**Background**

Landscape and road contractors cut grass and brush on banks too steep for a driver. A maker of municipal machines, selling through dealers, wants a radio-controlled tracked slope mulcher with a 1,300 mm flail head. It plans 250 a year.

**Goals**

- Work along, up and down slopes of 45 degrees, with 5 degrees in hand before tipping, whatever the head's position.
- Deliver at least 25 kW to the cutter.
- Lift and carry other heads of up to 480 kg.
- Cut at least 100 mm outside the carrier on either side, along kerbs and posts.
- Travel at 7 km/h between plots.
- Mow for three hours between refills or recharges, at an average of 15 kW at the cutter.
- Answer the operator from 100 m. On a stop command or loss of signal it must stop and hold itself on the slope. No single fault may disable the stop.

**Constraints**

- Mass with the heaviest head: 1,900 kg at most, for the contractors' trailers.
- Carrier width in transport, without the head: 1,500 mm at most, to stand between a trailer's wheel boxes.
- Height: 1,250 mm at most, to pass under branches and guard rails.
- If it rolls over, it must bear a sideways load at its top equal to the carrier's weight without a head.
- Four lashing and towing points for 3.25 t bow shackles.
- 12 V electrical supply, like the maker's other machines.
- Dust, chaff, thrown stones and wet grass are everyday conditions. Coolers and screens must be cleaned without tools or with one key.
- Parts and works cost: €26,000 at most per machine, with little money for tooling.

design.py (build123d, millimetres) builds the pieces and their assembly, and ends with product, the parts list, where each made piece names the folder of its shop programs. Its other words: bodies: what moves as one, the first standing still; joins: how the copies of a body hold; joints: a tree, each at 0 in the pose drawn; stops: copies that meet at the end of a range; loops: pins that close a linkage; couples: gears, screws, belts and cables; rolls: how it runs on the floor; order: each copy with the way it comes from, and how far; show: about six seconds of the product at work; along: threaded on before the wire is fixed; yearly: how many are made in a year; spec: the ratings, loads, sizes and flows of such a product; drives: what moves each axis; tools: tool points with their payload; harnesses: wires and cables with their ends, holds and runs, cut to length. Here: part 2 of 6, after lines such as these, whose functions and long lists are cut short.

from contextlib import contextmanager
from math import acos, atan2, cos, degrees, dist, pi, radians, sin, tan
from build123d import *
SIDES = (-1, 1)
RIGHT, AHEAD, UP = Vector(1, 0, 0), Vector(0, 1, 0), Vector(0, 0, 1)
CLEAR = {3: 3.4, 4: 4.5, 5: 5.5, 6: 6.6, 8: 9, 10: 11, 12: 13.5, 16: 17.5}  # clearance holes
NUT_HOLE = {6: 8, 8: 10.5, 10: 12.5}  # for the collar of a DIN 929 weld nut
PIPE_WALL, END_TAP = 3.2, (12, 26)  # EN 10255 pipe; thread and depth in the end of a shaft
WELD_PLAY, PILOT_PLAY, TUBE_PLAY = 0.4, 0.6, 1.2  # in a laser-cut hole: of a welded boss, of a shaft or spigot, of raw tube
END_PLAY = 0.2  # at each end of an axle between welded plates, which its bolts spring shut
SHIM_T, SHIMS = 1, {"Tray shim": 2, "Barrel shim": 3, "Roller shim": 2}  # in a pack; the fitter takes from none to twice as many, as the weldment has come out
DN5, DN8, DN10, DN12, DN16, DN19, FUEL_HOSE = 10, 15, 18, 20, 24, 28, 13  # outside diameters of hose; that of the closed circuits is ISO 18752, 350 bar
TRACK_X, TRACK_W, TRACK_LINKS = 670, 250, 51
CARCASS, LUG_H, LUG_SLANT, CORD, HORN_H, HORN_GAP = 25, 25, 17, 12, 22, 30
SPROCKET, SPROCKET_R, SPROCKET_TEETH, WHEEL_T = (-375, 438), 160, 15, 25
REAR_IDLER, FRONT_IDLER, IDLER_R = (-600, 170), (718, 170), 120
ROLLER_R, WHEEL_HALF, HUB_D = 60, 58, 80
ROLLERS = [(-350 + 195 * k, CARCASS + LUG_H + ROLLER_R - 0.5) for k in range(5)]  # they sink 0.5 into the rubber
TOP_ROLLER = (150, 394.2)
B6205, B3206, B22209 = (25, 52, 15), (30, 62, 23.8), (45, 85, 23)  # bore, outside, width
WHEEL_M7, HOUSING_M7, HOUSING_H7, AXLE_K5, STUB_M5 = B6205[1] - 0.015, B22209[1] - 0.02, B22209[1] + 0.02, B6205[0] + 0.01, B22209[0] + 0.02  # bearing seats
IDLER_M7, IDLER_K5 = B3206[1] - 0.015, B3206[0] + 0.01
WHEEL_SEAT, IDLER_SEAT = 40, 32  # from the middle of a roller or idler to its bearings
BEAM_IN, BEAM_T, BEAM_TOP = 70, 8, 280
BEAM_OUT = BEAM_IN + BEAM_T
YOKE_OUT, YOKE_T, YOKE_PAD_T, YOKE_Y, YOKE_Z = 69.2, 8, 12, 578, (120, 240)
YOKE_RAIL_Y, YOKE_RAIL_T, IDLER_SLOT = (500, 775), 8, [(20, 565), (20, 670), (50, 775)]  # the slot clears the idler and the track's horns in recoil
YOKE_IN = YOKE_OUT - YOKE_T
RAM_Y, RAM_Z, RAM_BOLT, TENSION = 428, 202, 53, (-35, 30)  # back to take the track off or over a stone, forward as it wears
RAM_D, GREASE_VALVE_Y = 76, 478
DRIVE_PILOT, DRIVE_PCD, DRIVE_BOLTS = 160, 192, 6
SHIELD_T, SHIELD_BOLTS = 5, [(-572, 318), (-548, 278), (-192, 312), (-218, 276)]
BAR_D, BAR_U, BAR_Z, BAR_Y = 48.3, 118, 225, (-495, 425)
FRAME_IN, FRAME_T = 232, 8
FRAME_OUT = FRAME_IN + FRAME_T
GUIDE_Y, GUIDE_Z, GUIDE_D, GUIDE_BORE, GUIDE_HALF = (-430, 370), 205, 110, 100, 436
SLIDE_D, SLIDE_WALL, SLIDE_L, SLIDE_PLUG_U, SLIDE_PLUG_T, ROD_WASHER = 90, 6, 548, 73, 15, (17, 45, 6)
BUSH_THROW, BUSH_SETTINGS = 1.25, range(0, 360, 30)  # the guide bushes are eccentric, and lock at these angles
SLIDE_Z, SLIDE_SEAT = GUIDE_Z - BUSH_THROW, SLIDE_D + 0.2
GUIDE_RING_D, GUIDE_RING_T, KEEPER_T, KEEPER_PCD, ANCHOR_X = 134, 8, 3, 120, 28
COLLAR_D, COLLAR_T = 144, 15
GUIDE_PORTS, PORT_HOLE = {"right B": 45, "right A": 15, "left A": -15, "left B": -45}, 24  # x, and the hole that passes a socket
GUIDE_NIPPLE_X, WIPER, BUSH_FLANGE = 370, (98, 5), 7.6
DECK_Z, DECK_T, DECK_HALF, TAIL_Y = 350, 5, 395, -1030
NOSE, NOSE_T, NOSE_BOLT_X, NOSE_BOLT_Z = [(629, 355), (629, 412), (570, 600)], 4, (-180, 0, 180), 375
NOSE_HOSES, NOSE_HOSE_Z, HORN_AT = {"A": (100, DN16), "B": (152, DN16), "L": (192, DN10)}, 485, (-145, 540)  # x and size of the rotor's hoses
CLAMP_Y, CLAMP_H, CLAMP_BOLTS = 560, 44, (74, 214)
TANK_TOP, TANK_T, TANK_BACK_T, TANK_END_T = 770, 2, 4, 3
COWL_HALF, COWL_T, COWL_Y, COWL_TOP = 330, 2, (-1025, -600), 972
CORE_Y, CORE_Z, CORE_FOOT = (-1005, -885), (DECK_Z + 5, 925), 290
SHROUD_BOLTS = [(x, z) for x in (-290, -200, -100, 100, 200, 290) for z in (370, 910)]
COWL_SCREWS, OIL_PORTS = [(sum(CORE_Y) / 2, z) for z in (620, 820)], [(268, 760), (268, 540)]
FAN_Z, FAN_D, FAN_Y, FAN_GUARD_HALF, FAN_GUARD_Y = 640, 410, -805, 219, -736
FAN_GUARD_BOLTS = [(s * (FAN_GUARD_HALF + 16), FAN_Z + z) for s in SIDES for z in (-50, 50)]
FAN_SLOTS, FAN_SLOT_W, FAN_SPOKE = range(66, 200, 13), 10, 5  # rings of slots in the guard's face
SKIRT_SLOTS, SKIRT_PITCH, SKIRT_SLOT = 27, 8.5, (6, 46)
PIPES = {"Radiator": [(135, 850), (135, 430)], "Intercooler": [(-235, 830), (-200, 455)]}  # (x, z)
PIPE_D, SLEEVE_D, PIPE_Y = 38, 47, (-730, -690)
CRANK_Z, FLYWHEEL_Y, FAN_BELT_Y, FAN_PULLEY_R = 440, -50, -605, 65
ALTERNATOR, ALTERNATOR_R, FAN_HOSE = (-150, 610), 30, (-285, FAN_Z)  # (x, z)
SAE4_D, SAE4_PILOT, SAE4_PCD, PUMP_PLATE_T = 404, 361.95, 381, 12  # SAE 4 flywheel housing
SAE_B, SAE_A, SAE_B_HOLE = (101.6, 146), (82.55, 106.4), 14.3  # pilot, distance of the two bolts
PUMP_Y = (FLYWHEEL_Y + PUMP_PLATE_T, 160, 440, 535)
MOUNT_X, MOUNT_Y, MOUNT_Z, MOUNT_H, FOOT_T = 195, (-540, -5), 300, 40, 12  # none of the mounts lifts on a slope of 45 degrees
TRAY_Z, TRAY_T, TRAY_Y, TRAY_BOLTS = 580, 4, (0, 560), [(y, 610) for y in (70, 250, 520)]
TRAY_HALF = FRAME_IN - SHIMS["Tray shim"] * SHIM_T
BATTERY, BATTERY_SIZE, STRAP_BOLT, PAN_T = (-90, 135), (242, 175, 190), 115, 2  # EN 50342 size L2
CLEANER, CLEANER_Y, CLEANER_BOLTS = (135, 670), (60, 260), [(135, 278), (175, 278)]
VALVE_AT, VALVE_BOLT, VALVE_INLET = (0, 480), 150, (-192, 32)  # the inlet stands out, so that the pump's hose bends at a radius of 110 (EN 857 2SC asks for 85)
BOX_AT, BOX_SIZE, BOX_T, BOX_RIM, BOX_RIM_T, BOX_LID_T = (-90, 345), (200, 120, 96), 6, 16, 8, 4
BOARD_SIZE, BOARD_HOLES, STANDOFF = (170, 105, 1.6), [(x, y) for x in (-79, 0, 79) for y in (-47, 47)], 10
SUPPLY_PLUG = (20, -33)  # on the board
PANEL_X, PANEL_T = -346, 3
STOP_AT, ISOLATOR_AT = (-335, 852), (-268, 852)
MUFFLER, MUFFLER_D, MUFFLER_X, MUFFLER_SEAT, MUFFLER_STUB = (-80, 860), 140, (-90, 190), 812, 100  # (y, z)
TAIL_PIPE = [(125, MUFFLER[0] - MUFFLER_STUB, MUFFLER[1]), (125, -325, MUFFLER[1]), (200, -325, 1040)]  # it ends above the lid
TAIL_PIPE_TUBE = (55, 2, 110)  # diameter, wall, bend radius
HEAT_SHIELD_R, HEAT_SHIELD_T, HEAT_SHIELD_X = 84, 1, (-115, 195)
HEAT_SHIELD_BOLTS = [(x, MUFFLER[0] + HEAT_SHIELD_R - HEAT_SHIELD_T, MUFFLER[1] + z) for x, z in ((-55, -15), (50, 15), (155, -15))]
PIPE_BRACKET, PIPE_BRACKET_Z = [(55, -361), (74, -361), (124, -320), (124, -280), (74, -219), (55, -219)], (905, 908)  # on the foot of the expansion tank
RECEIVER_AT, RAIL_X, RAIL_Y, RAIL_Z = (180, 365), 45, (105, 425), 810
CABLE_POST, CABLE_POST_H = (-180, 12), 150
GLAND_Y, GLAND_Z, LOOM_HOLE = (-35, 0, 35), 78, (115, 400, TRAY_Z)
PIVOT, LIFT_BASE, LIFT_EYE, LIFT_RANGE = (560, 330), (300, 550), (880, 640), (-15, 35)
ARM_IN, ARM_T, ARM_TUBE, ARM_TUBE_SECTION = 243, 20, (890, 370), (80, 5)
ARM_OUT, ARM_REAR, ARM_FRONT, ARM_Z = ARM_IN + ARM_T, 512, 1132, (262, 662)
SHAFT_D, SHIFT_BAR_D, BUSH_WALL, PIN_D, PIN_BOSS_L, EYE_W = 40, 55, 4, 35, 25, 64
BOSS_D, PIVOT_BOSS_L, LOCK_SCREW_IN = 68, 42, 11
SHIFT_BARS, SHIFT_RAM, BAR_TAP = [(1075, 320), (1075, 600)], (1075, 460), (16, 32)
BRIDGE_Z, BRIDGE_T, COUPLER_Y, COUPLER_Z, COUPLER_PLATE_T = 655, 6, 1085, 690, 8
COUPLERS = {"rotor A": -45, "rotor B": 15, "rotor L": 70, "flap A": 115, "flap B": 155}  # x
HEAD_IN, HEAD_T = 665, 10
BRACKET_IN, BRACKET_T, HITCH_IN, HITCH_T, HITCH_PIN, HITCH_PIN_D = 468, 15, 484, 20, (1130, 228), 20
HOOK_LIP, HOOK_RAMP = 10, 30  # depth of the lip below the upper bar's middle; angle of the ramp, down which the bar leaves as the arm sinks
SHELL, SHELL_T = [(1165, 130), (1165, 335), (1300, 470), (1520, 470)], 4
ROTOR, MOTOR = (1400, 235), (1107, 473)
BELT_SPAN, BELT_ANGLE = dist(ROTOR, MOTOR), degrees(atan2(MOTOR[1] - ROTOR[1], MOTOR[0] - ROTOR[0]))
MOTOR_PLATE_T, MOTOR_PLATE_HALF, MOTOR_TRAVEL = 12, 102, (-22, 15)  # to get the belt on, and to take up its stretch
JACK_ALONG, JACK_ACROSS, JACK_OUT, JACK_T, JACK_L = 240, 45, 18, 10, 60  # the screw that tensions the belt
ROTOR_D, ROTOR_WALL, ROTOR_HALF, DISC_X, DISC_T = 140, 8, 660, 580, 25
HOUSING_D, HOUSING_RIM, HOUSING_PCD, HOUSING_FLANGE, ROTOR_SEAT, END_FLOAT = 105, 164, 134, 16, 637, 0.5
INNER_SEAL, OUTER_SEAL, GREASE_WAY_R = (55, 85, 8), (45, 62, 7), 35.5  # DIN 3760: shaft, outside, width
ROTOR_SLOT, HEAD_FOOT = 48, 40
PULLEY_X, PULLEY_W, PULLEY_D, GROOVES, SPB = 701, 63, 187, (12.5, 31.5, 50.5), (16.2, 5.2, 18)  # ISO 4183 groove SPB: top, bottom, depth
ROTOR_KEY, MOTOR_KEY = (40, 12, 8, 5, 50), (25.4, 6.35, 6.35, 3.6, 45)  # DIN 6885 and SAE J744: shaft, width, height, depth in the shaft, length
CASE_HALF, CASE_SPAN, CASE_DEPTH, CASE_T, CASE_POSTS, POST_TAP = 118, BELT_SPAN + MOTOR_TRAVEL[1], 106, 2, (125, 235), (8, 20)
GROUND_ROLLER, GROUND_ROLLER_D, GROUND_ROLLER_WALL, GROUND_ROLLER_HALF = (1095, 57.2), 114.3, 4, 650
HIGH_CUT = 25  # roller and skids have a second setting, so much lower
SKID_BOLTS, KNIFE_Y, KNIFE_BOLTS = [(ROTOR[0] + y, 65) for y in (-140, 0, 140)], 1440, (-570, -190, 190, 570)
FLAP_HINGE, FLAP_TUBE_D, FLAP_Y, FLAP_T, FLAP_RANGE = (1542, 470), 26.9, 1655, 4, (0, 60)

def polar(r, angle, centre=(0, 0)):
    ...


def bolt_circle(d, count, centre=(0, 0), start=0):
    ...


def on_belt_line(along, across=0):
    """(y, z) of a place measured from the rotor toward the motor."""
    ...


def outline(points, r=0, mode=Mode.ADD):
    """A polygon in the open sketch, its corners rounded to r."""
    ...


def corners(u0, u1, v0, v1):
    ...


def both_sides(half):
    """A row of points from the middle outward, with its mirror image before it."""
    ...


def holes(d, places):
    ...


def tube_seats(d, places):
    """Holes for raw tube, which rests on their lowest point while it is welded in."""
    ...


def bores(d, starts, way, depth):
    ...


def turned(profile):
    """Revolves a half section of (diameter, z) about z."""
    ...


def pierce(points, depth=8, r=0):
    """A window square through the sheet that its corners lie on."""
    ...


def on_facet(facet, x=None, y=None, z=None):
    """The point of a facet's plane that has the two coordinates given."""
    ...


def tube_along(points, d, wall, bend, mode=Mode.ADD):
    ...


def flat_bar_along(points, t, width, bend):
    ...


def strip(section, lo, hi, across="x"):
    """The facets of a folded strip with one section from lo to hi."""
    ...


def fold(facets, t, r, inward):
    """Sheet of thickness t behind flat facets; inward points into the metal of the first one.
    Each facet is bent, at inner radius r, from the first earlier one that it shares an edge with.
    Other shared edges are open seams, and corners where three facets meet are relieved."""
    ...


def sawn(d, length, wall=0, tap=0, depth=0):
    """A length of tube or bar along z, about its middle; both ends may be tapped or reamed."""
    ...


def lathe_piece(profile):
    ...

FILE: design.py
# ---------------------------------------------------------------- Tracks

TRACK_WHEELS = [(SPROCKET, SPROCKET_R), (REAR_IDLER, IDLER_R), (FRONT_IDLER, IDLER_R)]


def wrap(wheels):
    """For each wheel of a belt, anticlockwise: centre, radius, and the angles at which the belt arrives and leaves."""
    leave = [degrees(atan2(b[1] - a[1], b[0] - a[0]) - acos((ra - rb) / dist(a, b))) for (a, ra), (b, rb) in zip(wheels, [*wheels[1:], wheels[0]])]
    return [(at, r, leave[k - 1] % 360, leave[k - 1] % 360 + (leave[k] - leave[k - 1]) % 360) for k, (at, r) in enumerate(wheels)]


def belt_loop(wheels, offset=0):
    arcs = [[polar(r + offset, angle, at) for angle in (a, (a + b) / 2, b)] for at, r, a, b in wrap(wheels)]
    return Wire([edge for k, arc in enumerate(arcs) for edge in (Edge.make_line(arcs[k - 1][2], arc[0]), Edge.make_three_point_arc(*arc))])


def track_stations(phase):
    """A place on the inside of the track for each link, z outward; phase 0 is the window over the sprocket's top tooth."""
    arcs, stretches = wrap(TRACK_WHEELS), []
    for (at, r, a, b), (to, r_to, _, _) in zip(arcs, [*arcs[1:], arcs[0]]):
        stretches.append((at, r, a, radians(b - a) * (r + CORD), dist(polar(r, b, at), polar(r_to, b, to))))
    length, stations = sum(s[3] + s[4] for s in stretches), []
    for link in range(TRACK_LINKS):
        run = (radians(90 - arcs[0][2]) * (SPROCKET_R + CORD) + (link + phase) * length / TRACK_LINKS) % length
        for at, r, a, arc, straight in stretches:
            if 0 <= run < arc + straight:
                angle = a + degrees(min(run, arc) / (r + CORD))
                stations.append(Pos(0, *polar(max(run - arc, 0), angle + 90, polar(r, angle, at))) * Rot(angle - 90, 0, 0))
            run -= arc + straight
    return stations


def make_track():
    with BuildPart() as lug:
        with BuildSketch(Plane.YZ.offset(8)):
            outline([(-19, CARCASS - 8), (19, CARCASS - 8), (10, CARCASS + LUG_H), (-10, CARCASS + LUG_H)])
        extrude(amount=112)
    with BuildPart() as horn:
        with BuildSketch(Plane.YZ):
            outline([(-15, 3), (15, 3), (8, -HORN_H), (-8, -HORN_H)])
        extrude(amount=9, both=True)
    middle = TRACK_W / 4 + 1.5
    with BuildPart() as track:
        with BuildSketch(Plane.YZ):
            add(Face(belt_loop(TRACK_WHEELS, CARCASS)))
            add(Face(belt_loop(TRACK_WHEELS)), mode=Mode.SUBTRACT)
        extrude(amount=TRACK_W / 2, both=True)
        add([at * Pos(s * middle, 0, 0) * Rot(0, 0, s * -LUG_SLANT) * Pos(-middle, 0, 0) * lug.part for s in SIDES for at in track_stations(0.5 + s / 4)])
        add([at * Pos(s * (HORN_GAP / 2 + 9), 0, 0) * horn.part for s in SIDES for at in track_stations(0.5)])
        with Locations(*track_stations(0)):
            Box(HORN_GAP - 2, 40, 40, mode=Mode.SUBTRACT)  # pockets between the forged inserts
        split(bisect_by=Plane.XY)
    return track.part


BEAM_LOWER = [(-655, 205), (-655, 135), (-560, 78), (660, 78), (785, 108), (785, 150), (FRONT_IDLER[0] - 68, 150), (FRONT_IDLER[0] - 68, 190), (785, 190),
              (785, 250), (600, BEAM_TOP), (215, BEAM_TOP), (175, 422), (125, 422), (85, BEAM_TOP), (-150, BEAM_TOP)]
FIXED_AXLES = [*ROLLERS, TOP_ROLLER]


def make_inner_beam_plate():
    with BuildPart() as plate:
        with BuildSketch(Plane.YZ):
            outline([*BEAM_LOWER, (-250, 492), (-325, 562), (-425, 562), (-500, 492)], 8)
            holes(SLIDE_SEAT, [(y, SLIDE_Z) for y in GUIDE_Y])
            holes(DRIVE_PILOT + PILOT_PLAY, [SPROCKET])
            holes(CLEAR[12], bolt_circle(DRIVE_PCD, DRIVE_BOLTS, SPROCKET))
            holes(12.5, FIXED_AXLES)
            holes(16.5, [REAR_IDLER])
        extrude(amount=BEAM_T / 2, both=True)
    return plate.part


def make_outer_beam_plate():
    with BuildPart() as plate:
        with BuildSketch(Plane.YZ):
            outline([*BEAM_LOWER, (-172, 338), (-590, 338)], 8)
            holes(2 * SPROCKET_R + 44, [SPROCKET])  # the sprocket passes here
            holes(SLIDE_SEAT, [(y, SLIDE_Z) for y in GUIDE_Y])
            holes(12.5, FIXED_AXLES)
            holes(16.5, [REAR_IDLER])
            holes(8, SHIELD_BOLTS)
            holes(36, [(GREASE_VALVE_Y, RAM_Z)])  # for grease gun and socket
        extrude(amount=BEAM_T / 2, both=True)
    return plate.part


def make_sprocket_shield():
    with BuildPart() as shield:  # keeps the track from being thrown
        with BuildSketch(Plane.YZ):
            outline([(-595, 259), (-200, 259), (-170, 305), (-160, 500), (-400, 575), (-490, 520), (-595, 340)], 15)
            holes(CLEAR[8], SHIELD_BOLTS)
        extrude(amount=SHIELD_T / 2, both=True)
    return shield.part


def make_side_bar():
    return sawn(BAR_D, BAR_Y[1] - BAR_Y[0] - 30, PIPE_WALL)


BAR_PLUG = [(12, 0), (46.3, 0), (BAR_D, 1), (BAR_D, 15), (41, 15), (41, 21), (39, 22), (12, 22)]


def make_bar_plug():
    return lathe_piece(BAR_PLUG)


def make_bar_lug():
    with BuildPart() as lug:
        with BuildSketch(Plane.XZ):
            outline([(BEAM_OUT - BAR_U, -55), (15, -26), (26, -12), (26, 12), (15, 26), (BEAM_OUT - BAR_U, 30)], 3)
            holes(CLEAR[12], [(0, 0)])
        extrude(amount=4, both=True)
    return lug.part


# ---------------------------------------------------------------- Housing of the flail head

HEAD_LOWER = [(1570, 505), (1675, 365), (1675, 140), (1590, HEAD_FOOT), (1200, HEAD_FOOT), (1130, 12), (1055, 12), (1055, 130), (1140, 240)]


def case_outline(half):
    """The belt case, a stretched octagon round both pulleys."""
    flat = half * tan(pi / 8)
    end = [(-flat, half), (-half, flat), (-half, -flat), (-flat, -half)]
    return [on_belt_line(*p) for p in end + [(CASE_SPAN - a, -b) for a, b in end]]


def round_motor(half):
    """Places (along, across) from the motor's axis, with their mirror images in the belt line."""
    return [on_belt_line(BELT_SPAN + a, s * b) for s in SIDES for a, b in half[::s]]


MOTOR_BOLTS, PLATE_BOLTS = round_motor([(0, SAE_B[1] / 2)]), [(-62, 103), (30, 103)]


def head_side_holes():
    holes(HOUSING_D + PILOT_PLAY, [ROTOR])
    outline(corners(ROTOR[0] - ROTOR_SLOT / 2, ROTOR[0] + ROTOR_SLOT / 2, 0, ROTOR[1]), mode=Mode.SUBTRACT)  # the rotor comes in from below
    holes(10, bolt_circle(HOUSING_PCD, 4, ROTOR, 45) + SKID_BOLTS[::2])
    holes(10.5, [FLAP_HINGE])
    holes(12.5, [GROUND_ROLLER, (GROUND_ROLLER[0], GROUND_ROLLER[1] - HIGH_CUT)])


def make_slot_filler():
    """Shuts the rotor's slot, bolted to the bearing housing and the skid."""
    half = (ROTOR_SLOT - PILOT_PLAY) / 2
    with BuildPart() as filler:
        with BuildSketch(Plane.YZ):
            outline(corners(ROTOR[0] - half, ROTOR[0] + half, HEAD_FOOT, ROTOR[1]))
            holes(HOUSING_D + PILOT_PLAY, [ROTOR])
            holes(10, [polar(HOUSING_PCD / 2, -90, ROTOR), SKID_BOLTS[1]])
        extrude(amount=HEAD_T / 2, both=True)
    return filler.part


def make_right_head_side():
    with BuildPart() as side:
        with BuildSketch(Plane.YZ):
            outline([*HEAD_LOWER, (1140, 350), (1285, 495)], 15)
            head_side_holes()
        extrude(amount=HEAD_T / 2, both=True)
    return side.part


def make_left_head_side():
    with BuildPart() as side:
        with BuildSketch(Plane.YZ):
            outline([*HEAD_LOWER, *case_outline(CASE_HALF + 4)[:3:-1], (1275, 495)], 15)
            head_side_holes()
            outline(round_motor([(-86, 50), (-46, 89), (44, 89), (84, 50)]), 10, Mode.SUBTRACT)
            with Locations(*round_motor([(a + sum(MOTOR_TRAVEL) / 2, b) for a, b in PLATE_BOLTS])):
                SlotCenterToCenter(MOTOR_TRAVEL[1] - MOTOR_TRAVEL[0], CLEAR[10], rotation=BELT_ANGLE, mode=Mode.SUBTRACT)
        extrude(amount=HEAD_T / 2, both=True)
    return side.part


def make_motor_plate():
    with BuildPart() as plate:  # pushed by the jack screw, and locked by four bolts from behind
        with BuildSketch(Plane.YZ):
            outline(round_motor([(-MOTOR_PLATE_HALF, 80), (-76, 115), (48, 115), (MOTOR_PLATE_HALF, 60)]), 6)
            holes(SAE_B[0] + PILOT_PLAY, [MOTOR])
            holes(12, MOTOR_BOLTS)
            holes(10, round_motor(PLATE_BOLTS))
        extrude(amount=-MOTOR_PLATE_T)
    return plate.part


def jack_block(foot, thread=0):
    """z along the belt, x from the head's side outward."""
    with BuildPart() as lug:
        with BuildSketch():
            outline(corners(foot, JACK_OUT + 12, -15, 15))
            if thread:
                holes(thread, [(JACK_OUT, 0)])
        extrude(amount=JACK_T)
    return lug.part


def make_jack_lug():
    return jack_block(0, 10)


def make_jack_pad():
    return jack_block(MOTOR_PLATE_T)


def make_head_shell():
    with BuildPart() as shell:
        fold(strip(SHELL, -HEAD_IN, HEAD_IN), SHELL_T, 8, AHEAD)
        bores(CLEAR[12], [(x, KNIFE_Y, SHELL[-1][1]) for x in KNIFE_BOLTS], -UP, SHELL_T)
    return shell.part


def make_case_wall():
    """Half of the rim of the belt case. The notch of one half passes the grease nipple, that of the other drains the case."""
    section = [on_belt_line(-CASE_HALF), *case_outline(CASE_HALF)[2:6], on_belt_line(CASE_SPAN + CASE_HALF)]
    nipple = CASE_HALF / tan(radians(BELT_ANGLE - 90))
    with BuildPart() as wall:
        fold(strip(section, -CASE_DEPTH, 0), CASE_T, 4, (0, *polar(1, BELT_ANGLE)))
        pierce([(x, *on_belt_line(nipple + a, -CASE_HALF)) for x, a in corners(-14, 2, -9, 8)], 4)
    return wall.part


def make_case_face():
    with BuildPart() as face:
        with BuildSketch(Plane.YZ):
            outline(case_outline(CASE_HALF), 6)
            holes(CLEAR[8], [on_belt_line(a) for a in CASE_POSTS])
        extrude(amount=-CASE_T)
    return face.part


# ---------------------------------------------------------------- Widening guides and running gear

def make_guide_tube():
    with BuildPart() as guide:
        add(sawn(GUIDE_D, 2 * GUIDE_HALF, (GUIDE_D - GUIDE_BORE) / 2))
        bores(16.5, [(0, 0, s * ANCHOR_X) for s in SIDES], RIGHT, GUIDE_D)  # anchors of the twin cylinder
        bores(PORT_HOLE, [(0, -GUIDE_D, x) for x in GUIDE_PORTS.values()], AHEAD, 2 * GUIDE_D)  # its port studs
        bores(8, [(0, 0, s * GUIDE_NIPPLE_X) for s in SIDES], -AHEAD, GUIDE_D)
    return guide.part


BUSH_BORE, BUSH_SEAT, BUSH_L, BUSH_PILOT = SLIDE_D + 0.6, GUIDE_BORE - 0.1, 140, 86
BUSH_BLANK = [(BUSH_PILOT, 2 - BUSH_L), (94, 2 - BUSH_L), (95, -BUSH_L), (98, -BUSH_L), (BUSH_SEAT, 2 - BUSH_L), (BUSH_SEAT, 0), (106, 0), (106, BUSH_FLANGE), (BUSH_PILOT, BUSH_FLANGE)]
BUSH_INSIDE = [(WIPER[0], BUSH_FLANGE), (WIPER[0], BUSH_FLANGE - WIPER[1]), (92, BUSH_FLANGE - WIPER[1]), (BUSH_BORE, 1), (BUSH_BORE, 1 - BUSH_L)]


def make_guide_bush():
    """Slides into the honed tube; its flange holds the wiper under the keeper. The two of a side are turned until their bores stand as far apart as the slides
    (2.5 mm either way, to within 0.3 of it; they have 0.7 of play), and the grease nipple's end locks each by one of its holes."""
    with BuildPart() as bush:
        turned(BUSH_BLANK)
        with Locations((BUSH_THROW, 0, 0)):
            add(lathe_piece([(0, BUSH_FLANGE), *BUSH_INSIDE, (0, 1 - BUSH_L)]), mode=Mode.SUBTRACT)
        for turn in BUSH_SETTINGS:
            bores(9, [(0, 0, GUIDE_NIPPLE_X - GUIDE_HALF)], Vector(polar(1, turn)), GUIDE_D)
    return bush.part


def guide_flange(bore, hole, t):
    with BuildPart() as flange:
        with BuildSketch():
            Circle(GUIDE_RING_D / 2)
            holes(bore, [(0, 0)])
            holes(hole, bolt_circle(KEEPER_PCD, 3))
        extrude(amount=t)
    return flange.part


def make_guide_ring():
    return guide_flange(107, 6, GUIDE_RING_T)


def make_bush_keeper():
    return guide_flange(SLIDE_D + 6, CLEAR[6], KEEPER_T)


def make_guide_collar():
    """Spreads the guide's load into the side of the frame."""
    with BuildPart() as collar:
        with BuildSketch(Plane.YZ):
            Circle(COLLAR_D / 2)
            tube_seats(GUIDE_D, [(0, 0)])
        extrude(amount=COLLAR_T / 2, both=True)
    return collar.part


def make_slide_tube():
    """It passes through both beam plates; a fixture holds the free ends of the pair parallel while they are welded."""
    return sawn(SLIDE_D, SLIDE_L, SLIDE_WALL)


def make_slide_plug():
    """Welded into the slide tube, it spreads the push of the widening cylinder, whose rod finds its own place in the wide hole."""
    with BuildPart() as plug:
        with BuildSketch():
            Circle((SLIDE_D - TUBE_PLAY) / 2 - SLIDE_WALL)
            holes(22, [(0, 0)])
        extrude(amount=-SLIDE_PLUG_T)
    return plug.part


def make_motor_rib():
    with BuildPart() as rib:
        with BuildSketch(Plane.XZ):
            outline([(0, 110), (12, 110), (32, 170), (32, 450), (12, 485), (0, 485)])
        extrude(amount=5, both=True)
    return rib.part


def make_beam_top():
    with BuildPart() as top:
        with BuildSketch():
            outline(corners(-BEAM_IN, BEAM_IN, -150, 530))
        extrude(amount=-5)
    return top.part


def make_beam_bulkhead():
    with BuildPart() as bulkhead:
        with BuildSketch(Plane.XZ):
            outline(corners(-BEAM_IN, BEAM_IN, -27, BEAM_TOP - 11 - RAM_Z))
            holes(10, [(s * RAM_BOLT, 0) for s in SIDES])
        extrude(amount=10)
    return bulkhead.part


def make_yoke_rail():
    """One above the yoke and one below it, welded to both beam plates: they tie the fork together and make each prong a channel."""
    rear, front = YOKE_RAIL_Y
    with BuildPart() as rail:
        with BuildSketch():
            outline(both_sides([*IDLER_SLOT, (BEAM_IN, front), (BEAM_IN, rear)]))
            fillet(vertices().group_by(Axis.Y)[1], 18)
        extrude(amount=YOKE_RAIL_T / 2, both=True)
    return rail.part


YOKE_PATH = [(x, y, sum(YOKE_Z) / 2) for x, y in both_sides([(YOKE_OUT - YOKE_T / 2, y) for y in (YOKE_Y + YOKE_T / 2, FRONT_IDLER[0] + 35)])]
YOKE_BAR = (YOKE_PATH, YOKE_T, YOKE_Z[1] - YOKE_Z[0], 16)


def make_idler_yoke():
    with BuildPart() as yoke:
        flat_bar_along(*YOKE_BAR)
        bores(16.5, [(-YOKE_OUT, *FRONT_IDLER)], RIGHT, 2 * YOKE_OUT)
        bores(CLEAR[10], [(0, YOKE_Y, RAM_Z)], AHEAD, YOKE_T)
    return yoke.part


def make_yoke_pad():
    with BuildPart() as pad:
        with BuildSketch(Plane.XZ.offset(-YOKE_Y)):
            outline(corners(-48, 48, YOKE_Z[0] + 5, YOKE_Z[1] - 5), 5)
            holes(CLEAR[10], [(0, RAM_Z)])
        extrude(amount=YOKE_PAD_T)
    return pad.part


def symmetric(half):
    """A turned section from its upper half."""
    return half + [(d, -z) for d, z in half[::-1]]


def wheel_bore(size, seat_d, seat):
    return [(size[1] + 1, WHEEL_HALF), (seat_d, WHEEL_HALF - 1), (seat_d, seat), (size[1] - 6, seat)]


TRACK_ROLLER = symmetric([(64, 35), (2 * ROLLER_R, 35), (2 * ROLLER_R, 53), (2 * ROLLER_R - 10, WHEEL_HALF), *wheel_bore(B6205, WHEEL_M7, WHEEL_SEAT)])
WAIST_R = 2  # keeps the quench from cracking the roller
IDLER_HUB = symmetric([(HUB_D - 2, WHEEL_HALF - 1), (HUB_D - 4, WHEEL_HALF), *wheel_bore(B3206, IDLER_M7, IDLER_SEAT)])


def axle_section(size, seat_d, seat, plate, thread):
    half = plate - END_PLAY
    return symmetric([(size[0] + 5, seat), (seat_d, seat), (seat_d, half - 1), (size[0] - 2, half), (thread, half), (thread, half - 2 * thread), (0, half - 2 * thread)])


def spacer_section(size, seat, plate):
    """Bears on the inner ring; its disc shields the bearing's seal."""
    bore, outside, width = size
    length = plate - END_PLAY - seat - width
    return [(bore + 0.2, 0), (bore + 7, 0), (bore + 7, 1), (outside - 1, 1), (outside - 1, length - 0.5), (outside - 2, length), (bore + 0.2, length)]


WHEEL_AXLE, WHEEL_SPACER = axle_section(B6205, AXLE_K5, WHEEL_SEAT, BEAM_IN, 12), spacer_section(B6205, WHEEL_SEAT, BEAM_IN)
IDLER_AXLE, REAR_AXLE = (axle_section(B3206, IDLER_K5, IDLER_SEAT, plate, 16) for plate in (YOKE_IN, BEAM_IN))
IDLER_SPACER, REAR_SPACER = (spacer_section(B3206, IDLER_SEAT, plate) for plate in (YOKE_IN, BEAM_IN))


def make_track_roller():
    with BuildPart() as roller:
        turned(TRACK_ROLLER)
        fillet([edge for edge in roller.edges().filter_by(GeomType.CIRCLE) if abs(2 * edge.radius - TRACK_ROLLER[0][0]) < 0.1], WAIST_R)
    return roller.part


def make_idler_hub():
    return lathe_piece(IDLER_HUB)


def make_wheel_axle():
    return lathe_piece(WHEEL_AXLE)


def make_idler_axle():
    return lathe_piece(IDLER_AXLE)


def make_wheel_spacer():
    return lathe_piece(WHEEL_SPACER)


def make_idler_spacer():
    return lathe_piece(IDLER_SPACER)


def make_rear_axle():
    return lathe_piece(REAR_AXLE)


def make_rear_spacer():
    return lathe_piece(REAR_SPACER)


def make_idler_disc():
    with BuildPart() as disc:
        with BuildSketch():
            Circle(IDLER_R)
            holes(HUB_D - 2 + WELD_PLAY, [(0, 0)])
            holes(34, bolt_circle(158, 8))
        extrude(amount=WHEEL_T / 2, both=True)
    return disc.part


def make_sprocket():
    with BuildSketch() as tooth:
        outline([(SPROCKET_R - 4, -17), (SPROCKET_R + 18, -7.5), (SPROCKET_R + 18, 7.5), (SPROCKET_R - 4, 17)])
    with BuildPart() as sprocket:
        with BuildSketch():
            Circle(SPROCKET_R)
            with PolarLocations(0, SPROCKET_TEETH):
                add(tooth.sketch)
            fillet(vertices(), 5)
            holes(DRIVE_PILOT + PILOT_PLAY, [(0, 0)])
            holes(CLEAR[12], bolt_circle(DRIVE_PCD, DRIVE_BOLTS, start=30))
        extrude(amount=WHEEL_T / 2, both=True)
    return sprocket.part


# ---------------------------------------------------------------- Engine bay

def make_engine_shelf():
    with BuildPart() as shelf:
        with BuildSketch():
            outline([(-34, -34), (FRAME_IN - MOUNT_X, -40), (FRAME_IN - MOUNT_X, 40), (-34, 34)])
            holes(12, [(0, 0)])
        extrude(amount=-15)
    return shelf.part


def make_pump_foot():
    y = MOUNT_Y[1]
    with BuildPart() as foot:
        with BuildSketch():
            outline([(105, PUMP_Y[0]), (MOUNT_X + 27, PUMP_Y[0]), (MOUNT_X + 27, y + 27), (MOUNT_X - 35, y + 27)])
            holes(CLEAR[12], [(MOUNT_X, y)])
        extrude(amount=FOOT_T / 2, both=True)
    return foot.part


PUMP_PLATE_VENTS, SPIGOT_D, SPIGOT_H = bolt_circle(250, 4, start=45), SAE4_PILOT - 0.1, 3


def pump_plate_blank():
    with BuildPart() as blank:
        with BuildSketch(Plane.XY.offset(-SPIGOT_H)):
            Circle(SAE4_D / 2 + 4)
            holes(CLEAR[10], bolt_circle(SAE4_PCD, 12, start=15) + PUMP_PLATE_VENTS)
            holes(SAE_B[0], [(0, 0)])
            holes(12, bolt_circle(SAE_B[1], 2))
        extrude(amount=PUMP_PLATE_T + SPIGOT_H)
    return blank.part


def make_pump_plate():
    with BuildPart() as plate:
        add(pump_plate_blank())
        add(ring(SPIGOT_D, SAE4_D + 10, -SPIGOT_H, 0), mode=Mode.SUBTRACT)
    return plate.part


FAN_FLANGE_Y, FAN_BOLTS, FAN_SPACER_L, FAN_TAP = -680, bolt_circle(66, 4, start=45), 70, (8, 20)
FAN_SPACER = [(0, 8), (25, 8), (25, 1), (27, 0), (83, 0), (85, 1), *((d, FAN_SPACER_L + z) for d, z in ((85, -1), (83, 0), (24.9, 0), (24.9, 5), (22.9, 6), (0, 6)))]


def make_fan_spacer():
    """Unbolted from the hub and pushed back with the fan, it leaves a gap for a new belt."""
    with BuildPart() as spacer:
        turned(FAN_SPACER)
        for z, way in ((0, UP), (FAN_SPACER_L, -UP)):
            bores(FAN_TAP[0], [(*p, z) for p in FAN_BOLTS], way, FAN_TAP[1])
    return spacer.part


def fan_guard_vents():
    """The slots in a sixth of the face and in its skirt, about the fan's axis."""
    edge = lambda r, share, s: (r, FAN_GUARD_Y, (2 * share - 1) * r * tan(pi / 6) + s * FAN_SPOKE / 2)
    width, length = SKIRT_SLOT
    vents = [Solid.make_box(2, length, width, Plane((FAN_GUARD_HALF - 2, FAN_GUARD_Y - 10 - length, (k - SKIRT_SLOTS // 2) * SKIRT_PITCH - width / 2))) for k in range(SKIRT_SLOTS)]
    for near in FAN_SLOTS:
        far, count = near + FAN_SLOT_W, 2 ** (near // 70)
        for k in range(count):
            slot = [edge(near, k / count, 1), edge(near, (k + 1) / count, -1), edge(far, (k + 1) / count, -1), edge(far, k / count, 1)]
            vents.append(Solid.extrude(Face(Wire.make_polygon(slot)), AHEAD * -2))
    return vents


def make_fan_guard():
    """Face and skirts have 0.14 m2 open, and cost the fan's 1.4 m3/s about 100 Pa."""
    rim, seat = bolt_circle(2 * FAN_GUARD_HALF / cos(pi / 6), 6, (0, FAN_Z), -30), FAN_Y + 2
    skirts = strip([*rim, rim[0]], FAN_GUARD_Y, seat + 2, "y")
    feet = [[*skirt[2:], *((x + s * 28, y, FAN_Z + 0.55 * (z - FAN_Z)) for x, y, z in skirt[:1:-1])] for skirt, s in ((skirts[0], 1), (skirts[3], -1))]
    with BuildPart() as guard:
        fold([[(x, FAN_GUARD_Y, z) for x, z in rim], *skirts, *feet], 2, 2, -AHEAD)
        add([Pos(0, 0, FAN_Z) * Rot(0, 60 * k, 0) * vent for vent in fan_guard_vents() for k in range(6)], mode=Mode.SUBTRACT)
        bores(107, [(0, FAN_GUARD_Y, FAN_Z)], -AHEAD, 2)
        bores(CLEAR[6], [(x, seat, z) for x, z in FAN_GUARD_BOLTS], AHEAD, 2)
    return guard.part


BELT_GUARD_Y, BELT_GUARD_SIZE, BELT_GUARD_POST = -588, (170, 370, 36), (16, 3)
BELT_GUARD_BOLTS = [(s * 42, (CRANK_Z + FAN_Z) / 2) for s in SIDES]


def make_belt_guard():
    """Open below the fan's hub, so that it lifts off; y is up."""
    (width, length, depth), hub = BELT_GUARD_SIZE, (FAN_Z - CRANK_Z) / 2
    reach, level = 55 - ALTERNATOR[0], ALTERNATOR[1] - BELT_GUARD_BOLTS[0][1]
    face = [(-width / 2, -length / 2), (width / 2, -length / 2), (reach, level - 25), (reach, length / 2), (-width / 2, length / 2)]
    with BuildPart() as guard:
        fold([[(*p, 0) for p in face], *strip([*face[1:], face[0]], 0, depth, "z")], 2, 2, UP)
        pierce([(*p, 0) for p in corners(-26, 26, -length, hub + 26)], r=20)
        bores(CLEAR[8], [(x, 0, 0) for x, _ in BELT_GUARD_BOLTS], UP, 2)
    return guard.part


def make_guard_post():
    return sawn(BELT_GUARD_POST[0], BELT_GUARD_SIZE[2] - 2, BELT_GUARD_POST[1])


def make_fan_shroud():
    face, (low, high) = CORE_Y[1], CORE_Z
    with BuildPart() as shroud:
        facets = strip([(face, low), (face, low + 34), (FAN_Y, low + 34), (FAN_Y, high - 34), (face, high - 34), (face, high)], 4 - COWL_HALF, COWL_HALF - 4)
        fold(facets, 2, 3, AHEAD)
        for d, places in ((FAN_D + 20, [(0, FAN_Z)]), (PIPE_D + 4, sum(PIPES.values(), [])), (46, OIL_PORTS), (34, [FAN_HOSE]), (NUT_HOLE[6], FAN_GUARD_BOLTS)):
            bores(d, [(x, FAN_Y, z) for x, z in places], AHEAD, 2)
        bores(CLEAR[8], [(x, face, z) for x, z in SHROUD_BOLTS], AHEAD, 2)
    return shroud.part


PAD_OUTLINE, PAD_HOLE, FOAM_T = corners(-322, 322, -50, 50), 42, 8


def make_cooler_pad():
    """Seals the cooler to the deck, squeezed to the height of the spacers."""
    with BuildPart() as pad:
        with BuildSketch():
            outline(PAD_OUTLINE)
            holes(PAD_HOLE, [(s * CORE_FOOT, 0) for s in SIDES])
        extrude(amount=FOAM_T)
    return pad.part


def make_cooler_spacer():
    with BuildPart() as spacer:
        with BuildSketch():
            Circle(20)
            holes(CLEAR[8], [(0, 0)])
        extrude(amount=CORE_Z[0] - DECK_Z)
    return spacer.part


def make_tail_pipe():
    with BuildPart() as pipe:
        tube_along(TAIL_PIPE, *TAIL_PIPE_TUBE)
    return pipe.part

def make_pipe_bracket():
    """Welded to the tail pipe, it ties it to the engine; its end is ground to the pipe's bend."""
    with BuildPart() as bracket:
        with BuildSketch(Plane.XY.offset(PIPE_BRACKET_Z[0])):
            outline(PIPE_BRACKET, 3)
            holes(CLEAR[8], [(p.X, p.Y) for p in COOLANT_TANK_BOLTS[1:3]])
        extrude(amount=PIPE_BRACKET_Z[1] - PIPE_BRACKET_Z[0])
        tube_along(TAIL_PIPE, TAIL_PIPE_TUBE[0], 0, TAIL_PIPE_TUBE[2], Mode.SUBTRACT)
    return bracket.part


def make_heat_shield():
    """Stands 13 mm off the silencer's jacket, between it and battery, loom and air cleaner; the cooling air blows through the gap."""
    section = [polar(HEAT_SHIELD_R / cos(pi / 8), 67.5 - 45 * k, MUFFLER) for k in range(4)]
    with BuildPart() as shield:
        fold(strip([*section, (MUFFLER[0] - 15, MUFFLER[1] - HEAT_SHIELD_R)], *HEAT_SHIELD_X), HEAT_SHIELD_T, 2, -UP)
        bores(CLEAR[8], HEAT_SHIELD_BOLTS, AHEAD, HEAT_SHIELD_T)
    return shield.part


BOX_BOLTS = corners(-70, 70, -85, 85)
STRAP_BOLTS = [(BATTERY[0], BATTERY[1] + s * STRAP_BOLT) for s in SIDES]
VALVE_BOLTS = [(s * VALVE_BOLT, VALVE_AT[1]) for s in SIDES]
RECEIVER_BOLTS = [(RECEIVER_AT[0], RECEIVER_AT[1] + s * 60) for s in SIDES]
TRAY_NUTS = {8: STRAP_BOLTS + VALVE_BOLTS + CLEANER_BOLTS, 6: RECEIVER_BOLTS + [(BOX_AT[0] + x, BOX_AT[1] + y) for x, y in BOX_BOLTS]}


def make_equipment_tray():
    with BuildPart() as tray:
        fold(strip(both_sides([(TRAY_HALF, TRAY_Z - TRAY_T), (TRAY_HALF, 628)]), *TRAY_Y, "y"), TRAY_T, 4, RIGHT)
        bores(CLEAR[6], [(-FRAME_IN, *p) for p in TRAY_BOLTS], RIGHT, 2 * FRAME_IN)
        for d, places in TRAY_NUTS.items():
            bores(NUT_HOLE[d], [(*p, TRAY_Z) for p in places], -UP, TRAY_T)
        bores(34, [LOOM_HOLE, Vector(*VALVE_AT, TRAY_Z) + Vector(VALVE_INLET)], -UP, TRAY_T)
        pierce([(x, VALVE_AT[1] + y, TRAY_Z) for x, y in corners(-130, 28, -35, 35)], r=10)  # hoses under the valve block
    return tray.part


def make_tray_shim():
    with BuildPart() as shim:
        with BuildSketch(Plane.YZ):
            (rear, z), (front, _) = TRAY_BOLTS[::2]
            outline(corners(rear - 20, front + 20, z - 18, z + 18), 3)
            holes(CLEAR[8], TRAY_BOLTS)
        extrude(amount=SHIM_T / 2, both=True)
    return shim.part


LOOM_RAIL = ([(RAIL_X, RAIL_Y[0], TRAY_Z), (RAIL_X, RAIL_Y[0], RAIL_Z), (RAIL_X, RAIL_Y[1], RAIL_Z), (RAIL_X, RAIL_Y[1], TRAY_Z)], 12, 0, 24)


def make_loom_rail():
    with BuildPart() as rail:
        tube_along(*LOOM_RAIL)
    return rail.part


def make_cable_post():
    return sawn(12, CABLE_POST_H)


def make_battery_pan():
    floor = corners(*(s * (size / 2 + PAN_T + 0.5) for size in BATTERY_SIZE[:2] for s in SIDES))
    with BuildPart() as pan:
        fold([[(*p, 0) for p in floor], *strip([*floor, floor[0]], 0, 22, "z")], PAN_T, PAN_T, UP)
    return pan.part


STRAP_HALF, STRAP_Z, STRAP_PAD = BATTERY_SIZE[1] / 2 + 6.5, PAN_T + BATTERY_SIZE[2] + 5.7, corners(-80, 80, -15, 15)
STRAP_BAR = ([(0, y, z + 1.5) for y, z in both_sides([(STRAP_HALF, STRAP_Z), (STRAP_HALF, 0), (STRAP_BOLT + 14, 0)])], 3, 30, 6)


def make_battery_pad():
    with BuildPart() as pad:
        with BuildSketch():
            outline(STRAP_PAD)
        extrude(amount=FOAM_T)
    return pad.part


def make_battery_strap():
    with BuildPart() as strap:
        flat_bar_along(*STRAP_BAR)
        bores(CLEAR[8], [(0, s * STRAP_BOLT, 0) for s in SIDES], UP, 3)
    return strap.part


NOSE_SLOPE = strip(NOSE, -1, 1)[1]
NOSE_OUT = Vector(0, NOSE[2][1] - NOSE[1][1], NOSE[1][0] - NOSE[2][0]).normalized()
HORN_BOLT = Vector(on_facet(NOSE_SLOPE, x=HORN_AT[0], z=HORN_AT[1]))


def make_nose_cover():
    with BuildPart() as cover:
        fold(strip(NOSE, 8 - FRAME_IN, FRAME_IN - 8), NOSE_T, 5, -AHEAD)
        bores(CLEAR[8], [(x, NOSE[0][0], NOSE_BOLT_Z) for x in NOSE_BOLT_X], -AHEAD, NOSE_T)
        pierce([on_facet(NOSE_SLOPE, x=x, z=z) for x, z in corners(CLAMP_BOLTS[0] - 6, FRAME_OUT, NOSE_HOSE_Z - 40, 630)], r=15)  # it comes off without the hoses
        bores(CLEAR[8], [HORN_BOLT], -NOSE_OUT, NOSE_T)
    return cover.part


def make_control_panel():
    """It fills the hood's left opening, out of which the stop button stands."""
    foot = PANEL_X + 32
    with BuildPart() as panel:
        fold(strip([(foot, TANK_TOP), (foot, TANK_TOP + 20), (PANEL_X, TANK_TOP + 46), (PANEL_X, 895), (PANEL_X + 50, 925)], -372, -228, "y"), PANEL_T, 3, RIGHT)
        bores(22.5, [(PANEL_X, *p) for p in (STOP_AT, ISOLATOR_AT)], RIGHT, PANEL_T)
    return panel.part


def round_box(margin):
    return corners(*(s * (size / 2 + margin) for size in BOX_SIZE[:2] for s in SIDES))


LID_SCREWS = [*round_box(9), *((0, s * (BOX_SIZE[1] / 2 + 9)) for s in SIDES)]  # outside the gasket
GASKET_T, GASKET_OUT, GASKET_IN = 6, round_box(1), round_box(-BOX_T)


def make_box_base():
    with BuildPart() as base:
        with BuildSketch():
            outline(round_box(5), 5)
            for x, y in BOX_BOLTS[2:]:
                outline(corners(x - 12, x + 12, -y - 8, y + 8), 5)
            holes(CLEAR[6], BOX_BOLTS)
        extrude(amount=BOX_T)
    return base.part


def make_box_wall():
    with BuildPart() as wall:
        with BuildSketch(Plane.XY.offset(BOX_T)):
            outline(round_box(0))
            outline(GASKET_IN, mode=Mode.SUBTRACT)
        extrude(amount=BOX_SIZE[2] - BOX_T)
        bores(20, [(BOX_SIZE[0] / 2, y, GLAND_Z) for y in GLAND_Y], -RIGHT, BOX_T)
    return wall.part


def box_layer(t, hole, window=None):
    with BuildPart() as layer:
        with BuildSketch():
            outline(round_box(BOX_RIM), 7)
            holes(hole, LID_SCREWS)
            if window:
                outline(window, mode=Mode.SUBTRACT)
        extrude(amount=t)
    return layer.part


def make_box_rim():
    return box_layer(BOX_RIM_T, 6, GASKET_IN)


def make_gasket_frame():
    """The lid is screwed down on it, which squeezes the gasket by a third."""
    return box_layer(BOX_LID_T, CLEAR[6], round_box(1.5))


def make_box_lid():
    return box_layer(BOX_LID_T, CLEAR[6])


def make_lid_gasket():
    with BuildPart() as gasket:
        with BuildSketch():
            outline(GASKET_OUT)
            outline(GASKET_IN, mode=Mode.SUBTRACT)
        extrude(amount=GASKET_T)
    return gasket.part


def make_controller_board():
    with BuildPart() as board:
        with BuildSketch():
            Rectangle(*BOARD_SIZE[:2])
            holes(3.2, BOARD_HOLES)
            holes(3, [(SUPPLY_PLUG[0] + s * 6.17, SUPPLY_PLUG[1] - 6.025) for s in SIDES])  # pegs of the Molex Mega-Fit header
        extrude(amount=BOARD_SIZE[2])
    return board.part


# ---------------------------------------------------------------- Lift arm and hitch

SHIFT_RAM_BOLTS, SHIFT_FLANGE = [(SHIFT_RAM[0], SHIFT_RAM[1] + s * 42) for s in SIDES], (-27, 27, -56, 56)
SHIFT_ENDS = {-1: SHIMS["Barrel shim"] * SHIM_T - ARM_IN, 1: ARM_IN}
ARM_FIXING = [(640, 350), (805, 490)]  # holes that hold the plate on the mill
# Each bush: piece, centre, bore, the way to its grease nipple, and how far off the plate's edge is
ARM_BUSHES = [("Pivot bush", PIVOT, SHAFT_D, -AHEAD, PIVOT[0] - ARM_REAR),
              *(("Shift bush", p, SHIFT_BAR_D, UP * s, abs(z - p[1])) for p, s, z in zip(SHIFT_BARS, SIDES, ARM_Z))]


def arm_plate_blank():
    with BuildPart() as plate:
        with BuildSketch(Plane.YZ):
            outline([(ARM_REAR, 282), (880, 305), (1030, ARM_Z[0]), (ARM_FRONT, ARM_Z[0]), (ARM_FRONT, ARM_Z[1]), (985, ARM_Z[1]), (850, 688), (770, 470), (ARM_REAR, 368)], 32)
            outline([(835, 452), (1010, 430), (1010, 560), (895, 580)], 20, Mode.SUBTRACT)
            for _, centre, bore, *_ in ARM_BUSHES:
                holes(bore + 2 * BUSH_WALL, [centre])
            holes(PIN_D, [LIFT_EYE])
            with Locations((SHIFT_RAM[0] + 30, SHIFT_RAM[1])):
                SlotCenterToCenter(60, 32, mode=Mode.SUBTRACT)  # the rod of the shift cylinder comes in from the front
            holes(CLEAR[10], [*SHIFT_RAM_BOLTS, *ARM_FIXING])
        extrude(amount=ARM_T / 2, both=True)
    return plate.part


def make_arm_plate():
    with BuildPart() as plate:
        add(arm_plate_blank())
        for _, centre, _, way, edge in ARM_BUSHES:
            bores(8, [(0, *centre)], way, edge)
    return plate.part


PIN_BOSS = [(PIN_D, 0), (70, 0), (70, PIN_BOSS_L - 1), (68, PIN_BOSS_L), (PIN_D, PIN_BOSS_L)]


def make_pin_boss():
    return lathe_piece(PIN_BOSS)


def make_arm_tube():
    size, wall = ARM_TUBE_SECTION
    with BuildPart() as tube:
        with BuildSketch(Plane.YZ):
            RectangleRounded(size, size, 2 * wall)
            RectangleRounded(size - 2 * wall, size - 2 * wall, wall, mode=Mode.SUBTRACT)
        extrude(amount=ARM_IN, both=True)
        bores(6, [(0, 0, 0)], -UP, size)  # vent for welding
    return tube.part


def make_arm_bridge():
    with BuildPart() as bridge:
        fold(strip([(985, BRIDGE_Z - 50), (1030, BRIDGE_Z), (1100, BRIDGE_Z)], -ARM_IN, ARM_IN), BRIDGE_T, 8, AHEAD)
    return bridge.part


COUPLER_SIZES = dict(zip(COUPLERS, ("Large", "Large", "Medium", "Small", "Small")))
# ISO 16028 couplers: hose, bulkhead thread, flats of its nut, sleeve, length of each half
COUPLER_KINDS = {"Large": (DN16, 30, 41, 42, 60), "Medium": (DN10, 18, 24, 32, 45), "Small": (DN5, 18, 24, 28, 40)}


def make_coupler_plate():
    with BuildPart() as plate:
        with BuildSketch(Plane.XZ.offset(-COUPLER_Y)):
            outline(corners(min(COUPLERS.values()) - 35, max(COUPLERS.values()) + 28, BRIDGE_Z, COUPLER_Z + 30))
            fillet(vertices().group_by(Axis.Y)[-1], 15)
            for line, x in COUPLERS.items():
                holes(COUPLER_KINDS[COUPLER_SIZES[line]][1] + PILOT_PLAY, [(x, COUPLER_Z)])
        extrude(amount=-COUPLER_PLATE_T)
    return plate.part


def bush_section(shaft):
    """0.09 tight in its seat, which closes the bore to 0.17 of play."""
    bore, seat, end = shaft + 0.25, shaft + 2 * BUSH_WALL + 0.09, ARM_T - 0.2
    return [(bore + 1, -2), (shaft + 18, -2), (shaft + 18, 0), (seat, 0), (seat, end - 1.3), (seat - 1, end), (bore + 1, end), (bore, end - 0.8), (bore, -1.2)]


PIVOT_BUSH, SHIFT_BUSH = bush_section(SHAFT_D), bush_section(SHIFT_BAR_D)
ROD_PIN_L, PIN_U6 = ARM_T + EYE_W + 2, PIN_D + 0.08
ROD_PIN = [*((d, z - PIN_BOSS_L) for d, z in ((0, -6), (42, -6), (44, -5), (44, 0), (PIN_U6, 0))), (PIN_U6, ARM_T), (PIN_D - 0.1, ARM_T + 0.5),
           (PIN_D - 0.1, ROD_PIN_L - 1), (PIN_D - 2, ROD_PIN_L), (12, ROD_PIN_L), (12, ROD_PIN_L - 26), (0, ROD_PIN_L - 26)]
PIVOT_HALF, BASE_HALF, WASHER_T = ARM_OUT + 0.5, ARM_IN + ROD_PIN_L, 5


def greased_bush(section):
    with BuildPart() as bush:
        turned(section)
        bores(4, [(0, 0, ARM_T / 2)], RIGHT, 50)
    return bush.part


def make_pivot_bush():
    return greased_bush(PIVOT_BUSH)


def make_shift_bush():
    return greased_bush(SHIFT_BUSH)


def make_rod_pin():
    return lathe_piece(ROD_PIN)


def make_pivot_shaft():
    return sawn(SHAFT_D, 2 * PIVOT_HALF, 0, *END_TAP)


def make_cylinder_shaft():
    return sawn(PIN_D, 2 * BASE_HALF, 0, *END_TAP)


def boss_section(shaft, length):
    """Welded through the frame's side, and then bored in line with its twin."""
    return [(shaft + 2, 0), (BOSS_D - 2, 0), (BOSS_D, 1), (BOSS_D, length - 1), (BOSS_D - 2, length), (shaft + 2, length), (shaft + 0.05, length - 1), (shaft + 0.05, 1)]


CYLINDER_BOSS_L = PIVOT_HALF - FRAME_IN
PIVOT_BOSS, CYLINDER_BOSS = boss_section(SHAFT_D, PIVOT_BOSS_L), boss_section(PIN_D, CYLINDER_BOSS_L)


def shaft_boss(section, length):
    with BuildPart() as boss:
        turned(section)
        bores(10, [(0, 0, length - LOCK_SCREW_IN)], RIGHT, BOSS_D)
    return boss.part


def make_pivot_boss():
    return shaft_boss(PIVOT_BOSS, PIVOT_BOSS_L)


def make_cylinder_boss():
    return shaft_boss(CYLINDER_BOSS, CYLINDER_BOSS_L)


def make_barrel_shim():
    with BuildPart() as shim:
        with BuildSketch(Plane.YZ):
            outline(corners(*SHIFT_FLANGE), 3)
            holes(CLEAR[10], [(0, z - SHIFT_RAM[1]) for _, z in SHIFT_RAM_BOLTS])
        extrude(amount=SHIM_T / 2, both=True)
    return shim.part


def make_shift_bar():
    return sawn(SHIFT_BAR_D, 2 * HITCH_IN, 0, *BAR_TAP)


def make_end_washer():
    with BuildPart() as disc:
        with BuildSketch():
            Circle(33)
            holes(12.5, [(0, 0)])
        extrude(amount=WASHER_T)
    return disc.part


def make_head_bracket():
    """Its hook hangs on the upper bar and its heel leans on the lower one. Both are open downward, and the pin keeps the bars in them."""
    (y, low), (_, high) = SHIFT_BARS
    r, foot = (SHIFT_BAR_D + PILOT_PLAY) / 2, HITCH_PIN[1] - 36
    throat = polar(r, HOOK_RAMP, SHIFT_BARS[1])
    ramp = polar(78, HOOK_RAMP - 90, throat)
    hook = [(ramp[0], low + 85), ramp, throat, (y - r, high), (y - r - 3, high - HOOK_LIP), (y - 56, high - HOOK_LIP), (y - 56, high + 25), (y - 25, high + 54), (y + 25, high + 54)]
    heel = [(y + r, foot), (y + r, low), (y, low + r), (y - 12, low + r + 3), (y - 12, low + 45), (y + r + 6, low + 55)]
    with BuildPart() as bracket:
        with BuildSketch(Plane.YZ):
            outline([*hook, (1400, 485), (1400, SHELL[2][1]), *SHELL[2:0:-1], (SHELL[0][0], foot), *heel])
            outline([(1175, 420), (1265, 495), (1175, 545)], 15, Mode.SUBTRACT)
            holes(2 * r, SHIFT_BARS)
            holes(HITCH_PIN_D + 1, [HITCH_PIN])
        extrude(amount=BRACKET_T / 2, both=True)
    return bracket.part


def make_hitch_cheek():
    """Two cheeks and the shift bars make the hitch frame, which stays on the arm."""
    (y, low), (_, high) = SHIFT_BARS
    with BuildPart() as cheek:
        with BuildSketch(Plane.YZ):
            outline([(y - 42, low - 20), (HITCH_PIN[0] - 22, HITCH_PIN[1] - 28), (HITCH_PIN[0] + 28, HITCH_PIN[1] - 28), (HITCH_PIN[0] + 28, low - 50), (y + 42, low + 30),
                     (y + 42, high + 36), (y - 42, high + 36)], 20)
            holes(CLEAR[16], SHIFT_BARS)
            holes(CLEAR[12], [SHIFT_RAM])
            holes(HITCH_PIN_D + 1, [HITCH_PIN])
        extrude(amount=HITCH_T / 2, both=True)
    return cheek.part


# ---------------------------------------------------------------- Rotor and its drive

def make_rotor_tube():
    return sawn(ROTOR_D, 2 * ROTOR_HALF, ROTOR_WALL)


def make_rotor_disc():
    bore = ROTOR_D / 2 - ROTOR_WALL
    with BuildPart() as disc:
        with BuildSketch():
            Circle(bore - TUBE_PLAY)
            with PolarLocations(bore - 3.15, 6):
                Rectangle(6, 6)  # nibs, filed to the tube's bore, centre it for welding
            holes(STUB_SPIGOT + WELD_PLAY, [(0, 0)])
        extrude(amount=DISC_T)
    return disc.part


STUB_SPIGOT, STUB_END, JOURNAL_END = 46, PULLEY_X + PULLEY_W - 1, ROTOR_SEAT + B22209[2]
SEAL_TRACK, PULLEY_SEAT = 44.9, ROTOR_KEY[0] - 0.05
STUB_ROOT = [(0, DISC_X - 5), (STUB_SPIGOT - 2, DISC_X - 5), (STUB_SPIGOT, DISC_X - 4), (STUB_SPIGOT, DISC_X + DISC_T), (INNER_SEAL[0], DISC_X + DISC_T),
             (INNER_SEAL[0], ROTOR_SEAT - 2), (INNER_SEAL[0] - 2, ROTOR_SEAT), (STUB_M5, ROTOR_SEAT)]


def stub_section(steps):
    """The tapped hole in its end is the centre that it is ground on."""
    (d, depth), end = END_TAP, steps[-1][1]
    return [(size, x - ROTOR_SEAT) for size, x in [*STUB_ROOT, *steps, (d, end), (d, end - depth), (0, end - depth)]]


DRIVE_STUB = stub_section([(STUB_M5, JOURNAL_END + 2), (SEAL_TRACK, JOURNAL_END + 3), (SEAL_TRACK, PULLEY_X), (PULLEY_SEAT, PULLEY_X), (PULLEY_SEAT, STUB_END - 1), (38, STUB_END)])
IDLE_STUB = stub_section([(STUB_M5, JOURNAL_END), (43, JOURNAL_END + 1)])
RELIEF, STUB_SHOULDERS = (2, 0.3), [(STUB_M5, 0), (PULLEY_SEAT, PULLEY_X - ROTOR_SEAT)]  # grinding reliefs


def keyseat(key, middle):
    """On the +x side of a shaft along z."""
    d, width, _, depth, length = key
    with BuildSketch(Plane((d / 2 - depth, 0, middle), UP, RIGHT)) as slot:
        SlotOverall(length, width)
    extrude(slot.sketch, 10, mode=Mode.SUBTRACT)


def reliefs(shoulders):
    width, depth = RELIEF
    for d, z in shoulders:
        add(ring(d - 2 * depth, d + 1, z, z + width), mode=Mode.SUBTRACT)


def make_drive_stub():
    with BuildPart() as stub:
        turned(DRIVE_STUB)
        reliefs(STUB_SHOULDERS)
        keyseat(ROTOR_KEY, PULLEY_X + PULLEY_W / 2 - ROTOR_SEAT)
    return stub.part


def make_idle_stub():
    with BuildPart() as stub:
        turned(IDLE_STUB)
        reliefs(STUB_SHOULDERS[:1])
    return stub.part
